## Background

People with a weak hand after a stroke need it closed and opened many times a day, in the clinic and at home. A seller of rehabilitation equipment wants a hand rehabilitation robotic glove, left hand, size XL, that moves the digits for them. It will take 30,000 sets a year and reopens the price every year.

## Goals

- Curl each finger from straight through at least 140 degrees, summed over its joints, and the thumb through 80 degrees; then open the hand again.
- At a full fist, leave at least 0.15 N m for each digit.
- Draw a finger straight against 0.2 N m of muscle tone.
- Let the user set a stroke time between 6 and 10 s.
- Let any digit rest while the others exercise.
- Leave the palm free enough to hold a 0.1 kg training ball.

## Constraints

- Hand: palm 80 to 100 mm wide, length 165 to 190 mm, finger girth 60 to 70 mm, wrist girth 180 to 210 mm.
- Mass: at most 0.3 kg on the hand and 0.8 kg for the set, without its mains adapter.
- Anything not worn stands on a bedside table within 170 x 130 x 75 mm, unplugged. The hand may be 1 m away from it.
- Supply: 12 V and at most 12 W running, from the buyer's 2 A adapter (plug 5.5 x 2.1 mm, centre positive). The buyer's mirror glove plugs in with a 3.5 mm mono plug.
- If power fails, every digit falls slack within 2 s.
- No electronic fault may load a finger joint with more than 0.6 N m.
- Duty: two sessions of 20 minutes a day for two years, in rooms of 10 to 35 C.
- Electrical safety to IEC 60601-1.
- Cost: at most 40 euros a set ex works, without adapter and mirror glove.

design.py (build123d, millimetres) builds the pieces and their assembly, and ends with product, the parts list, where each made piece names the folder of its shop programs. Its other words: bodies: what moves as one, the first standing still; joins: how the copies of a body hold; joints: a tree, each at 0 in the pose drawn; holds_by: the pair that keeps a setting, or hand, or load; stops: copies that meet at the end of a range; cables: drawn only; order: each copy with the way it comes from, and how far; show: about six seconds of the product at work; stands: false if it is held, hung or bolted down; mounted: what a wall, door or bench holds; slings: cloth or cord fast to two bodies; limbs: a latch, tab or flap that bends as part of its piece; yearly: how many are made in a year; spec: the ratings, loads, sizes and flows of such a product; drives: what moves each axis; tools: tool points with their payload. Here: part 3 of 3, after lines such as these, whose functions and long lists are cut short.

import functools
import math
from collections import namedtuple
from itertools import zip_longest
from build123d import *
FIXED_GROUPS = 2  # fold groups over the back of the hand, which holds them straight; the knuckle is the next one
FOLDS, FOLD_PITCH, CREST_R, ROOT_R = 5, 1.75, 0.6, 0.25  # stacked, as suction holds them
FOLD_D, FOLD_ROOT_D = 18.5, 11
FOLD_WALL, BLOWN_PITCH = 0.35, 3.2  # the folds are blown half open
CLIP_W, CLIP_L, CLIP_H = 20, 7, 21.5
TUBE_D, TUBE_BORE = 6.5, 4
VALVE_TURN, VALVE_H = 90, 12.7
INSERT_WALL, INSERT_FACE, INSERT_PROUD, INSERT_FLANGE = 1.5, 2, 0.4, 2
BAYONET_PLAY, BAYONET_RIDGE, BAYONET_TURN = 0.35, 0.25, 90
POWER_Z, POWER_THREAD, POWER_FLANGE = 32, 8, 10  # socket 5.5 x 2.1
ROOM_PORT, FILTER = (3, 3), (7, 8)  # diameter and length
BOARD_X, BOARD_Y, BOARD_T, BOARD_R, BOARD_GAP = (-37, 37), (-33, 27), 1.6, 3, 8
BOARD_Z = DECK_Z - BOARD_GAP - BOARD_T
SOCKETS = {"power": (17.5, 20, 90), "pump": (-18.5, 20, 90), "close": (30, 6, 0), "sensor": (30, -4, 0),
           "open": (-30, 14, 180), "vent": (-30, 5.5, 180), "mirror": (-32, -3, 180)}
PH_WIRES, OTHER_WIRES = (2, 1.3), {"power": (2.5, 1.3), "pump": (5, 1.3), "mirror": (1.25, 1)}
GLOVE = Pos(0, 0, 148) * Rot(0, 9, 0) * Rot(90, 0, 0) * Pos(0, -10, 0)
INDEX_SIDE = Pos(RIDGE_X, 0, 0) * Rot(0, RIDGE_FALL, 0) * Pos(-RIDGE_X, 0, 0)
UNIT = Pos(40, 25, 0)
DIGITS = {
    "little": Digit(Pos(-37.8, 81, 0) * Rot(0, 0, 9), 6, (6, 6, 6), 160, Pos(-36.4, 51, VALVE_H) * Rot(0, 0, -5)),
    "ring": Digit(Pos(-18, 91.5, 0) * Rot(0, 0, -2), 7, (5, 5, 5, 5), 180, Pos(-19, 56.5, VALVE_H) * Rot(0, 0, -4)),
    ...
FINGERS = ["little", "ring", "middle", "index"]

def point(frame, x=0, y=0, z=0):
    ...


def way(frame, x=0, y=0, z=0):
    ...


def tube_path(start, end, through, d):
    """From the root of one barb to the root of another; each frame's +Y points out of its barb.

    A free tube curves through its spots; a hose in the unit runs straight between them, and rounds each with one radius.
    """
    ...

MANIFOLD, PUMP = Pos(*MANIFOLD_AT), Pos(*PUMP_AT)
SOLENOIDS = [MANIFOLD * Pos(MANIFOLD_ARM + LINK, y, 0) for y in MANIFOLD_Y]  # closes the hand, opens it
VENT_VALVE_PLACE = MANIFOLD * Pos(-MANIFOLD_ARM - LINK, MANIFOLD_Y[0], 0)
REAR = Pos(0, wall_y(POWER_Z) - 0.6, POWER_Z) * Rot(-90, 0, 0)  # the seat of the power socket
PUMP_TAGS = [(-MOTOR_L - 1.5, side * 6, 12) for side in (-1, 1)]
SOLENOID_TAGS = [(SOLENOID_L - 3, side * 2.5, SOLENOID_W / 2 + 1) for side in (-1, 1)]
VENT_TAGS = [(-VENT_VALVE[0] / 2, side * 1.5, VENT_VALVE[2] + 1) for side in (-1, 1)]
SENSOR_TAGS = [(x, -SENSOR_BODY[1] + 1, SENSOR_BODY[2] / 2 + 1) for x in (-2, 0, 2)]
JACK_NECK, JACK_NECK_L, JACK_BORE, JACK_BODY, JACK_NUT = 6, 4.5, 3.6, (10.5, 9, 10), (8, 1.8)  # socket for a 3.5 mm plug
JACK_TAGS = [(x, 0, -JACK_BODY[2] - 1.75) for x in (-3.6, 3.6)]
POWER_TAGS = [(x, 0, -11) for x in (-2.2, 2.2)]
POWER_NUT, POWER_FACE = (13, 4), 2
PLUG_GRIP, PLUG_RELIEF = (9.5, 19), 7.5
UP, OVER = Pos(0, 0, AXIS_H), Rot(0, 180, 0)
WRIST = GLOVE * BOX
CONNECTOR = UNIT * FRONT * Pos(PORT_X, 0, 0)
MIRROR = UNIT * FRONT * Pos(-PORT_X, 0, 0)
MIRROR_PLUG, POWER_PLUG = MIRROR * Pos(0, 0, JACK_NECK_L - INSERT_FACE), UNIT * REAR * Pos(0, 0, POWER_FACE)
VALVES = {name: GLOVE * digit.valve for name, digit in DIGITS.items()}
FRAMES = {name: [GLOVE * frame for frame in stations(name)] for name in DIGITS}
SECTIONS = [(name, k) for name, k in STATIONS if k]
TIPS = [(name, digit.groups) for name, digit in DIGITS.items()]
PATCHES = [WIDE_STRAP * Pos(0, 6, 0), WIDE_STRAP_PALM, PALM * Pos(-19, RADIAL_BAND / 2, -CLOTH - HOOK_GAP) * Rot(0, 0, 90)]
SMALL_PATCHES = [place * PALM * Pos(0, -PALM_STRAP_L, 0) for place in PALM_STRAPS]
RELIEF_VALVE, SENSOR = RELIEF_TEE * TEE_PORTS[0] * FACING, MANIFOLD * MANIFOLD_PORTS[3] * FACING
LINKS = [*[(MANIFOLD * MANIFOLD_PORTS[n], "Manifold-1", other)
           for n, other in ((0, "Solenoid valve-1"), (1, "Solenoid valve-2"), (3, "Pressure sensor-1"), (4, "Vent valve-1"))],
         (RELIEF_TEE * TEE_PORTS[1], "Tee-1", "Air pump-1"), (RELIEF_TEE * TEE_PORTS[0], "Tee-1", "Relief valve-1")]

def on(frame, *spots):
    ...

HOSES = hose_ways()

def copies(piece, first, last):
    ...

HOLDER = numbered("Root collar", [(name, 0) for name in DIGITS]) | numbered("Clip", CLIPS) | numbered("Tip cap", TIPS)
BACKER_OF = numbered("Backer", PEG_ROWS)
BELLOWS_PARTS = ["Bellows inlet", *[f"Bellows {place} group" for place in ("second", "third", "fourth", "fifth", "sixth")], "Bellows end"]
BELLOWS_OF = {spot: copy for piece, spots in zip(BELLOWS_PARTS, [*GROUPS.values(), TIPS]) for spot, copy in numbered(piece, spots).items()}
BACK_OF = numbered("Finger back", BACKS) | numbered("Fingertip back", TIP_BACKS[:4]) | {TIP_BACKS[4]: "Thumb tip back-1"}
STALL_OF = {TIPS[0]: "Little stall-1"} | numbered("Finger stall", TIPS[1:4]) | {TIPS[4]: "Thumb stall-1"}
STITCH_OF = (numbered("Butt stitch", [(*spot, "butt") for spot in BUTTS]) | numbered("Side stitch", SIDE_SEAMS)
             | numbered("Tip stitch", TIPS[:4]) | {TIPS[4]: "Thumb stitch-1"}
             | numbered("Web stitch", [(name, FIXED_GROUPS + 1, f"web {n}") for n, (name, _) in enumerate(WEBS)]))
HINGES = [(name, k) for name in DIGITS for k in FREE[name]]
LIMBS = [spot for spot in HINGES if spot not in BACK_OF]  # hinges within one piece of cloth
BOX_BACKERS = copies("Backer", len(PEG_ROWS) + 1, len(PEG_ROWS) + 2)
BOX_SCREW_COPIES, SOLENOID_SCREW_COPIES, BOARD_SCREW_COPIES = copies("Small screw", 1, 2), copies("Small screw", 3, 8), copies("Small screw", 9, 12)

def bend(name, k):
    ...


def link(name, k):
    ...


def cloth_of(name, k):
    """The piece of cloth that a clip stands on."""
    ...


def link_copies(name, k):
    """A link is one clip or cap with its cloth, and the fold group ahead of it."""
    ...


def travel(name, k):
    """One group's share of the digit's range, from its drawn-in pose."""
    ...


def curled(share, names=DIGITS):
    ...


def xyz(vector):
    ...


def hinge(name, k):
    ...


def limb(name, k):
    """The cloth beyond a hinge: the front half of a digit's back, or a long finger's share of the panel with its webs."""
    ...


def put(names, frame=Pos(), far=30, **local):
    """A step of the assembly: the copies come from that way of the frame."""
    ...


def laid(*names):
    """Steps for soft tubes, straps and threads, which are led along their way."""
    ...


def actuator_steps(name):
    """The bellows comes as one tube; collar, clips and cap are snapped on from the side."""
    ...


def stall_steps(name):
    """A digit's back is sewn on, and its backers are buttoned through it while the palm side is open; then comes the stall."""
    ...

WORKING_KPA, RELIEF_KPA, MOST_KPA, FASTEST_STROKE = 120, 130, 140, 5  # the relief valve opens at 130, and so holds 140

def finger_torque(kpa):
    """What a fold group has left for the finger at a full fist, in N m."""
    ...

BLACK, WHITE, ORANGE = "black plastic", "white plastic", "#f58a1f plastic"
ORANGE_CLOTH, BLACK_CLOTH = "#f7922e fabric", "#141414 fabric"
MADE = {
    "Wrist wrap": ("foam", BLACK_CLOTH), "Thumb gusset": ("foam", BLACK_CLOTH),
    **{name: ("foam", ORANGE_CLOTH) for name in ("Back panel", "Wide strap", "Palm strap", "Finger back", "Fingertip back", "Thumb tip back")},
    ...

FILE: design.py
def thread(male, d, pitch, z0, z1):
    return [{"male": male, "d": d, "pitch": pitch, "from": [0, 0, z0], "to": [0, 0, z1]}]


PIECES = {name: {"folder": name.lower().replace(" ", "_"), "material": material, "finish": finish}
          for name, (material, finish) in MADE.items()}

PIECES |= {name: {"bought": f"silicone tube {TUBE_BORE} x {d}, 70 Shore A, {tube_path(*route, d).length:.0f} long", "material": "silicone",
                  "finish": "black rubber", "tube": d} for name, (*route, d) in HOSES.items()}
PIECES |= {
    **{f"{seam} stitch": {"bought": f"polyester sewing thread, tex 70, {seam.lower()} seam", "material": "fabric",
                          "finish": colour}
       for colour, seams in (("#b85c10 fabric", ("Box", "Small box", "Side", "Tip", "Thumb", "Web")), (ORANGE_CLOTH, ("Butt",)),
                             ("#3a3a3a fabric", ("Cuff", "Hem", "Panel")))
       for seam in seams},
    **{name: {"bought": f"blow-moulded finger bellows in one piece, TPU of 95 Shore A, {FOLD_D} across, 6 or 7 groups of {FOLDS} folds, "
                        f"wall {FOLD_WALL}, blown at a pitch of {BLOWN_PITCH}, closed end, nipple for 4 mm bore, -80 to 200 kPa",
              "material": "TPU", "finish": "black rubber"} for name in BELLOWS_PARTS},
    "Air pump": {"bought": "diaphragm air pump with brushed DC motor, 12 V 7 W, 6 l/min, +150 and -80 kPa, with suppression capacitor",
                 "material": "PA6", "finish": "steel", "grams": 240},
    "Solenoid valve": {"bought": "miniature 3/2 solenoid air valve 12 V 1.8 W, -80 to 200 kPa", "material": "mild steel S235",
                       "finish": "zinc steel", "grams": 17},
    "Vent valve": {"bought": "miniature 2/2 solenoid air valve, normally open, 12 V 1 W, orifice 1.5, -80 to 200 kPa, "
                             "stays shut at half its voltage",
                   "material": "mild steel S235", "finish": "zinc steel", "grams": 9},
    "Relief valve": {"bought": f"miniature spring relief valve with a barb for 4 mm bore, opens at {RELIEF_KPA} +-5 kPa, "
                               f"passes 1 l/min at {MOST_KPA} kPa",
                     "material": "acetal (POM)",
                     "finish": WHITE, "grams": 2},
    "Pressure sensor": {"bought": "amplified gauge pressure sensor with a barb, -100 to 200 kPa, 5 V 3 mA, output 0.5 to 4.5 V",
                        "material": "PBT-GF30", "finish": BLACK, "grams": 1.5},
    "Air filter": {"bought": f"push-on air filter and silencer of sintered PE, {FILTER[0]} x {FILTER[1]}, 40 micron, for a {ROOM_PORT[0]} mm port",
                   "material": "HDPE", "finish": WHITE},
    "Tee": {"bought": "barbed hose tee for 4 mm bore", "material": "PP", "finish": WHITE},
    "Manifold": {"bought": "barbed five-way hose manifold for 4 mm bore", "material": "PP", "finish": WHITE},
    "Pump tie": {"bought": "nylon cable tie, 200 long, 4.8 wide, 220 N", "material": "PA6", "finish": BLACK, "grams": 1.45, "flexible": True},
    "Mirror socket": {"bought": "panel socket for a 3.5 mm mono plug, centred body, neck M6x0.5", "material": "PA6-GF30", "finish": BLACK,
                      "grams": 1.2, "threads": thread(True, JACK_NECK, 0.5, 0, JACK_NECK_L)},
    "Mirror socket nut": {"bought": "panel nut M6x0.5, hexagon 8", "material": "brass C360", "finish": "blackened steel",
                          "threads": thread(False, JACK_NECK, 0.5, 0, JACK_NUT[1])},
    "Mirror plug": {"bought": "moulded 3.5 mm mono plug on the lead of the mirror glove's press sensor", "material": "PVC", "finish": WHITE,
                    "grams": 3},
    "Power plug": {"bought": "moulded DC plug 5.5 x 2.1 on the lead of the 12 V 2 A mains adapter", "material": "PVC", "finish": WHITE,
                   "grams": 3},
    "Power socket": {"bought": "JACK 5.5x2.1", "finish": BLACK},
    "Power socket nut": {"bought": "thin panel nut M8x1, hexagon 13, 4 thick, brass", "material": "brass C360", "finish": "nickel",
                         "threads": thread(False, POWER_THREAD, 1, 0, POWER_NUT[1])},
    "Small screw": {"bought": "TAPPING 2.2x6.5"}, "Case screw": {"bought": "TAPPING 2.9x9.5"}, "Foot": {"bought": "FOOT 10x3"},
    "O-ring": {"bought": "ORING 4.5x1.5"},
}

HOSE_ENDS = {"Supply hose": ("Splitter-1", "Hose connector-1"), "Pressure hose": ("Tee-1", "Solenoid valve-1"),
             "Suction hose": ("Air pump-1", "Solenoid valve-2"), "Port hose": ("Manifold-1", "Port insert-1")}

# The cloth needs no join to the clips: it is squeezed between each foot and its backer.
# Glue is solvent between ABS pieces, and adhesive film under panel, pads and feet.
JOINS = [
    ["Back panel-1", "Wrist wrap-1", "sew"], ["Thumb gusset-1", "Wrist wrap-1", "sew"], ["Wide strap-1", "Back panel-1", "sew"],
    ["Hook patch-1", "Wide strap-1", "sew"], ["Hook patch-2", "Wide strap-1", "sew"], ["Hook patch-3", "Wrist wrap-1", "sew"],
    *[pair for n in (1, 2) for pair in ([f"Palm strap-{n}", "Back panel-1", "sew"], [f"Palm strap-{n}", f"Web stitch-{n}", "sew"],
                                        [f"Small hook patch-{n}", f"Palm strap-{n}", "sew"],
                                        [f"Box stitch-{n}", "Wide strap-1", "sew"], [f"Small box stitch-{n}", f"Palm strap-{n}", "sew"])],
    ["Panel stitch-1", "Back panel-1", "sew"], ["Cuff stitch-1", "Wrist wrap-1", "sew"], ["Hem stitch-1", "Wrist wrap-1", "sew"],
    *[[copy, HOLDER[spot[:2]], "snap"] for spot, copy in BACKER_OF.items()], *[[copy, "Box base-1", "snap"] for copy in BOX_BACKERS],
    *[[back, STITCH_OF[name, k - 1, "butt"], "sew"] for (name, k), back in BACK_OF.items()],
    *[[stall_copy, other, "sew"] for (name, k), stall_copy in STALL_OF.items()
      for other in (cloth_of(name, k), STITCH_OF[name, k], STITCH_OF[name, k - 2, -1], STITCH_OF[name, k - 2, 1])],
    *[[stitch, cloth_of(*spot[:2]), "sew"] for spot, stitch in STITCH_OF.items()],
    *[[BELLOWS_OF[name, k], HOLDER[name, n], "snap"] for name, k in SECTIONS for n in (k - 1, k)],
    *[[f"{name.capitalize()} {tube}-1", end, "press"] for n, name in enumerate(DIGITS, 1)
      for tube, end in (("feed tube", "Splitter-1"), ("feed tube", f"Stopcock body-{n}"), ("tube", f"Stopcock body-{n}"),
                        ("tube", BELLOWS_OF[name, 1]))],
    *[pair for n in range(1, len(DIGITS) + 1) for pair in ([f"Stopcock keeper-{n}", f"Stopcock plug-{n}", "snap"],
                                                           [f"Stopcock liner-{n}", f"Stopcock body-{n}", "press"])],
    ["Tag-1", "Stopcock body-5", "press"], ["Splitter stopper-1", "Splitter-1", "glue"], ["Splitter stopper-2", "Splitter-1", "glue"],
    *[[f"{tube}-1", end, "press"] for tube, ends in HOSE_ENDS.items() for end in ends],
    *[[f"Link hose-{n}", end, "press"] for n, (_, *ends) in enumerate(LINKS, 1) for end in ends],
    *[[f"Air filter-{n}", f"Solenoid valve-{n}", "press"] for n in (1, 2)],
    ["Port insert-1", "Unit shell-1", "glue"], ["Top panel-1", "Unit deck-1", "glue"],
    ["Pump pad-1", "Air pump-1", "glue"], ["Pump pad-2", "Air pump-1", "glue"], ["Pump tie-1", "Pump pad-2", "tie"],
    *[[foot_copy, "Unit shell-1", "glue"] for foot_copy in copies("Foot", 1, 4)],
    *[[spring_copy, "Control board-1", "solder"] for spring_copy in copies("Key spring", 1, 3)],
]

ORDER = [
    *[{"group": f"{name} actuator", "steps": actuator_steps(name)} for name in DIGITS],
    *[{"group": f"{name} stopcock", "steps": [{"put": [f"Stopcock body-{n}"]}, *[put("Tag-1", VALVES[name], 10, z=1)] * (name == "thumb"),
                                              put(f"Stopcock liner-{n}", VALVES[name], z=1), put(f"Stopcock plug-{n}", VALVES[name], z=1),
                                              put(f"Stopcock keeper-{n}", VALVES[name], 10, z=-1)]} for n, name in enumerate(DIGITS, 1)],
    {"group": "splitter", "steps": [{"put": ["Splitter-1"]}, put("Splitter stopper-1", WRIST, 10, x=1),
                                    put("Splitter stopper-2", WRIST, 10, x=-1),
                                    *[put(f"{name.capitalize()} feed tube-1", WRIST, 10, y=1) for name in FINGERS],
                                    *laid("Thumb feed tube-1", "Supply hose-1")]},
    {"group": "box", "steps": [{"put": ["Box base-1"]}, put("@splitter", WRIST, z=1), put("Box cover-1", WRIST, z=1),
                               put(BOX_SCREW_COPIES, WRIST, 20, z=-1)]},
    {"group": "deck", "steps": [{"put": ["Control board-1"]}, put(copies("Key spring", 1, 3), z=1), put("Unit deck-1", z=1),
                                put(BOARD_SCREW_COPIES, z=-1)]},
    {"group": "pump", "steps": [{"put": ["Air pump-1"]}, put("Pump pad-2", far=60, x=-1), put("Pump pad-1", far=60, x=-1),
                                put("Link hose-5", x=1), put("Tee-1", x=1), put("Link hose-6", x=1), put("Relief valve-1", x=1)]},
    {"group": "valves", "steps": [{"put": ["Manifold-1"]}, put(copies("Link hose", 1, 2), x=1), put(copies("Solenoid valve", 1, 2), x=1),
                                  put(copies("Air filter", 1, 2), z=1), put("Link hose-3", z=1), put("Pressure sensor-1", z=1),
                                  put("Link hose-4", x=-1), put("Vent valve-1", x=-1)]},
    {"group": "connector", "steps": [{"put": ["Hose connector-1"]}, put("O-ring-1", far=10, y=1)]},
    # The leads are soldered to their tags on the bench, and locking varnish secures both sockets' nuts
    {"group": "unit", "steps": [
        {"put": ["Unit shell-1"]}, put("@valves", far=60, z=1), put(SOLENOID_SCREW_COPIES, far=60, z=1),
        {"put": ["Port insert-1"], "path": [[0, 12, 0], [0, 0, 40]]},
        {"put": ["Mirror socket-1"], "path": [[0, 16, 0], [0, 0, 40]]}, put("Mirror socket nut-1", y=-1),
        put("Power socket-1", y=1), {"put": ["Power socket nut-1"], "path": [[0, -16, 0], [0, 0, 50]]},
        put("@pump", far=70, z=1), {"put": ["Pump tie-1"], "in_place": "tied"}, *laid("Pressure hose-1", "Suction hose-1", "Port hose-1"),
        put("@deck", far=40, z=1), put(copies("Case screw", 1, 4), far=60, z=-1), put("Top panel-1", z=1), put(copies("Foot", 1, 4), z=-1),
        put("@connector", y=-1) | {"turn": {"at": xyz(CONNECTOR.position), "axis": xyz(way(CONNECTOR, z=1)), "angle": BAYONET_TURN}}]},
    {"group": "wide strap", "steps": [{"put": ["Wide strap-1"]},
                                      *[put(f"Hook patch-{n}", GLOVE * PATCHES[n - 1], 10, z=-1) for n in (1, 2)],
                                      *laid("Box stitch-1", "Box stitch-2")]},
    *[{"group": f"palm strap {n}", "steps": [{"put": [f"Palm strap-{n}"]}, put(f"Small hook patch-{n}", GLOVE * place, 10, z=-1),
                                              *laid(f"Small box stitch-{n}")]}
      for n, place in enumerate(SMALL_PATCHES, 1)],
    {"put": ["Wrist wrap-1"]}, put("Hook patch-3", GLOVE, 50, y=-1), put("Back panel-1", GLOVE, y=1),
    put("Thumb gusset-1", GLOVE * INDEX_SIDE, 60, x=1),
    *laid("Cuff stitch-1", "Hem stitch-1", "Panel stitch-1"),
    *[step for name in DIGITS for step in stall_steps(name)],
    *laid("@wide strap", "@palm strap 1", "@palm strap 2"),
    *[put(f"@{name} actuator", FRAMES[name][FIXED_GROUPS + 2], 40, z=1) for name in DIGITS],
    *[step for name in DIGITS for step in (put(f"{name.capitalize()} tube-1", FRAMES[name][0], 10, y=-1),
                                           put(f"@{name} stopcock", VALVES[name], 10, y=-1))],
    put("@box", GLOVE, 60, y=-1), {"put": BOX_BACKERS, "path": [xyz(way(WRIST, z=-1) * 10), xyz(way(GLOVE, y=-1) * 50)]},
    put("@unit", far=40, y=1), put("Mirror plug-1", y=-1), put("Power plug-1", y=1),
]


def lead(tags, socket, through):
    """The wires from a part's solder tags to its plug on the board."""
    x, y, turn = SOCKETS[socket]
    apart, d = OTHER_WIRES.get(socket, PH_WIRES)
    plug = UNIT * Pos(x, y, BOARD_Z + BOARD_T + 2.4) * Rot(0, 0, turn)
    colours = ["red plastic", *["yellow plastic"] * (len(tags) - 2), "black plastic"]
    return [{"d": d, "finish": colour, "through": [["hand", xyz(spot)] for spot in (tag, *[p + way(plug, y=1) * 0.8 * side
                                                                                           for p in on(UNIT, *through)],
                                                                                    *[point(plug, out, side * apart / 2) for out in (8, 1)])]}
            for tag, side, colour in zip(tags, range(1 - len(tags), len(tags), 2), colours)]


# 12 V, 2 A from the adapter: power socket, J1, fuse 1.5 A, series diode. It feeds the pump (0.6 A; 1 A at the start, which Q1 makes at half pulse width; J2) through a
# resettable fuse of its own (F2 holds 0.75 A and trips at 1.5, so a motor stalled at full pulse width is cut off in seconds; at half
# width it takes only 1 A, so the controller must also stop the pump if the pressure hasn't changed in 2 s), the two solenoid valves
# (0.15 A each; Q2, J3 closes the hand; Q3, J4 opens it) and the vent valve (0.08 A; Q4, J6).
# 5 V, 45 mA from U1: controller, display, buzzer, the three touch keys, the mirror glove's input (J5) and the pressure sensor (J7),
# by which the controller sets the pump's pulse width, and ends each stroke at the strength that is set: 40 to 120 kPa, -30 to -70.
# The vent valve is shut only while it has current. The power key, a pulled plug, a blown fuse or the controller's watchdog stops the pump
# and opens it, and the glove falls slack in a second. The relief valve limits the pressure whatever the controller does.
# The vent valve is on for the whole session: Q4 pulls it in for 0.1 s, and then holds it at a pulse width of 60 percent, so that it stays cool.
# No lead fits a socket with another pin-out. Power: Mini-SPOX, 2 ways, 3 A. Pump: Mini-SPOX, 3 ways with the middle one empty, 3 A.
# Mirror glove: PicoBlade, 2 ways. Sensor: PH, 3 ways. The three valves: PH, 2 ways, each with 12 V on pin 1 and its low side on pin 2.
# No wire runs to the glove, and it has no encoder or brake.
CABLES = [
    *[{"d": 3, "finish": WHITE, "through": [["hand", xyz(point(plug, z=PLUG_GRIP[1] + PLUG_RELIEF)), xyz(way(plug, z=1))],
                                            *[["hand", xyz(spot)] for spot in on(UNIT, *trail)]]}
      for plug, trail in ((POWER_PLUG, [(-6, 104, 22), (-24, 118, 5), (-52, 116, 1.6)]),
                          (MIRROR_PLUG, [(-14, -104, 34), (-30, -118, 10), (-58, -116, 1.6)]))],
    # Each lead has a loop to spare, so that the deck can be held 90 above the tub and plugged; the plugs themselves are not drawn
    *lead(on(UNIT * REAR, *[(x, y, z - 2) for x, y, z in POWER_TAGS]), "power",
          [(0, 33, 28), (-5, 34, 20), (-7, 38, 12), (5, 39, 9), (22, 36, 9), (32, 35, 17), (33, 38, 33), (25, 41, 42), (18, 40, 49),
           (17.5, 35, 52.5)]),
    *lead(on(UNIT * PUMP, *PUMP_TAGS), "pump", [(-60, 17, 47), (-48, 23, 47), (-35, 27, 44), (-32, 35, 31), (-28, 38, 17), (-19, 40, 15),
                                                (-15, 42, 26), (-17, 43, 42), (-18, 41, 49), (-18.5, 35, 52.5)]),
    *lead(on(UNIT * SOLENOIDS[0], *SOLENOID_TAGS), "close",
          [(13, -20, 32), (23, -21, 37), (38, -21, 39), (50, -21, 33), (57, -16, 22), (62, -7, 22), (63, 2, 30), (61, 14, 31), (55, 21, 38),
           (52, 16, 49), (46, 7, 53)]),
    *lead(on(UNIT * SOLENOIDS[1], *SOLENOID_TAGS), "open",
          [(6, -37, 32), (-3, -32, 31), (-12, -29, 24), (-22, -29, 21), (-33, -28, 29), (-44, -24, 33), (-52, -26, 37), (-59, -22, 45), (-65, -9, 52),
           (-66, 5, 55), (-59, 14, 55), (-47, 14, 53.5)]),
    *lead(on(UNIT * VENT_VALVE_PLACE, *VENT_TAGS), "vent",
          [(-59, -18, 32), (-65, -13, 31), (-67, -7, 23), (-65.5, 2, 16), (-65.5, 12, 16), (-64.2, 19.5, 23), (-61, 25.2, 35), (-53, 31.5, 41), (-50, 32, 50),
           (-56, 23, 52), (-57, 12, 50.5), (-48, 5.5, 53)]),
    *lead(on(UNIT * SENSOR, *SENSOR_TAGS), "sensor",
          [(-22, -39.5, 46), (-18, -41, 52), (-6, -42, 54.5), (12, -41, 54), (23, -41, 48), (26, -41, 37), (30, -35, 35), (33, -28, 43), (44, -23, 45),
           (55, -20, 47), (57, -10, 52), (47, -4, 53)]),
    *lead(on(MIRROR * Pos(0, 0, -INSERT_FACE), *JACK_TAGS), "mirror",
          [(-7, -33, 40), (-3, -23, 35), (-10, -15, 36), (-20, -17, 33), (-24, -25, 34), (-26, -30, 42), (-33, -28, 45.5), (-43, -24, 45),
           (-52, -19, 49), (-55, -9, 52), (-47, -3, 53)]),
]

product = {
    "name": "Pneumatic hand rehabilitation robot glove, left, XL",
    "yearly": 30000,
    "pieces": PIECES,
    "bodies": {"hand": ["Wrist wrap-1"], **{link(*spot): link_copies(*spot) for spot in BACK_OF},
               **{f"{name} handle": [f"Stopcock plug-{n}", f"Stopcock keeper-{n}"] for n, name in enumerate(DIGITS, 1)}},
    "joins": JOINS,
    "limbs": [limb(*spot) for spot in LIMBS],
    "joints": [*[hinge(*spot) for spot in BACK_OF],
               *[{"name": f"{name} valve", "type": "hinge", "on": "hand", "moves": f"{name} handle", "at": xyz(place.position),
                  "axis": xyz(way(place, z=1)), "range": [0, VALVE_TURN],
                  "holds_by": [f"Stopcock plug-{n}", f"Stopcock liner-{n}"]} for n, (name, place) in enumerate(VALVES.items(), 1)]],
    "stops": [{"joint": f"{name} valve", "at": end, "between": [f"Stopcock plug-{n}", f"Stopcock body-{n}"]}
              for n, name in enumerate(DIGITS, 1) for end in (0, VALVE_TURN)],
    "slings": [*[[BELLOWS_OF[name, k], link(name, k - 1), link(name, k)] for name, k in HINGES],
               *[[stall_copy, link(name, k - 2), link(name, k)] for (name, k), stall_copy in STALL_OF.items()],
               *[[strap_copy, "hand", link("ring", FIXED_GROUPS + 1)] for strap_copy in copies("Palm strap", 1, 2)]],
    # Each fold group pushes against the cloth under it. All share one pressure, so no hinge moves on its own
    "drives": [{"joint": bend(name, k), "by": [BELLOWS_OF[name, k], BACK_OF.get((name, k), bend(name, k))],
                "rated": finger_torque(WORKING_KPA), "peak": finger_torque(MOST_KPA), "speed": round(travel(name, k) / FASTEST_STROKE, 1)}
               for name, k in HINGES],
    # A training ball of 0.1 kg in five digits
    "tools": [{"on": HOLDER[name, k], "at": xyz(point(FRAMES[name][k], y=CLIP_L)), "payload_kg": 0.02} for name, k in TIPS],
    "cables": CABLES,
    "order": ORDER,
    "show": [{"move": curled(0.95, FINGERS) | curled(0.4, ["thumb"]), "seconds": 1.6}, {"move": curled(0), "seconds": 1.3},
             {"move": {"little valve": VALVE_TURN, "ring valve": VALVE_TURN}, "seconds": 0.5},
             {"move": curled(0.67, ["middle", "index", "thumb"]), "seconds": 1.3}, {"move": curled(0), "seconds": 1.1},
             {"move": {"little valve": 0, "ring valve": 0}, "seconds": 0.4}],
    "stands": False,
    "mounted": ["Wrist wrap-1"],
    "spec": {"grams": 700,
             "volts": 12, "watts": 12,
             "flows": [{"of": "air", "bar": MOST_KPA / 100, "in": xyz(point(CONNECTOR, z=-2)),
                        "out": xyz(point(FRAMES[name][-1] * UP, y=-5)),
                        "open": {f"{name} valve": 0}, "shut": {f"{name} valve": VALVE_TURN}, "bore": 1.8} for name in DIGITS]},
}
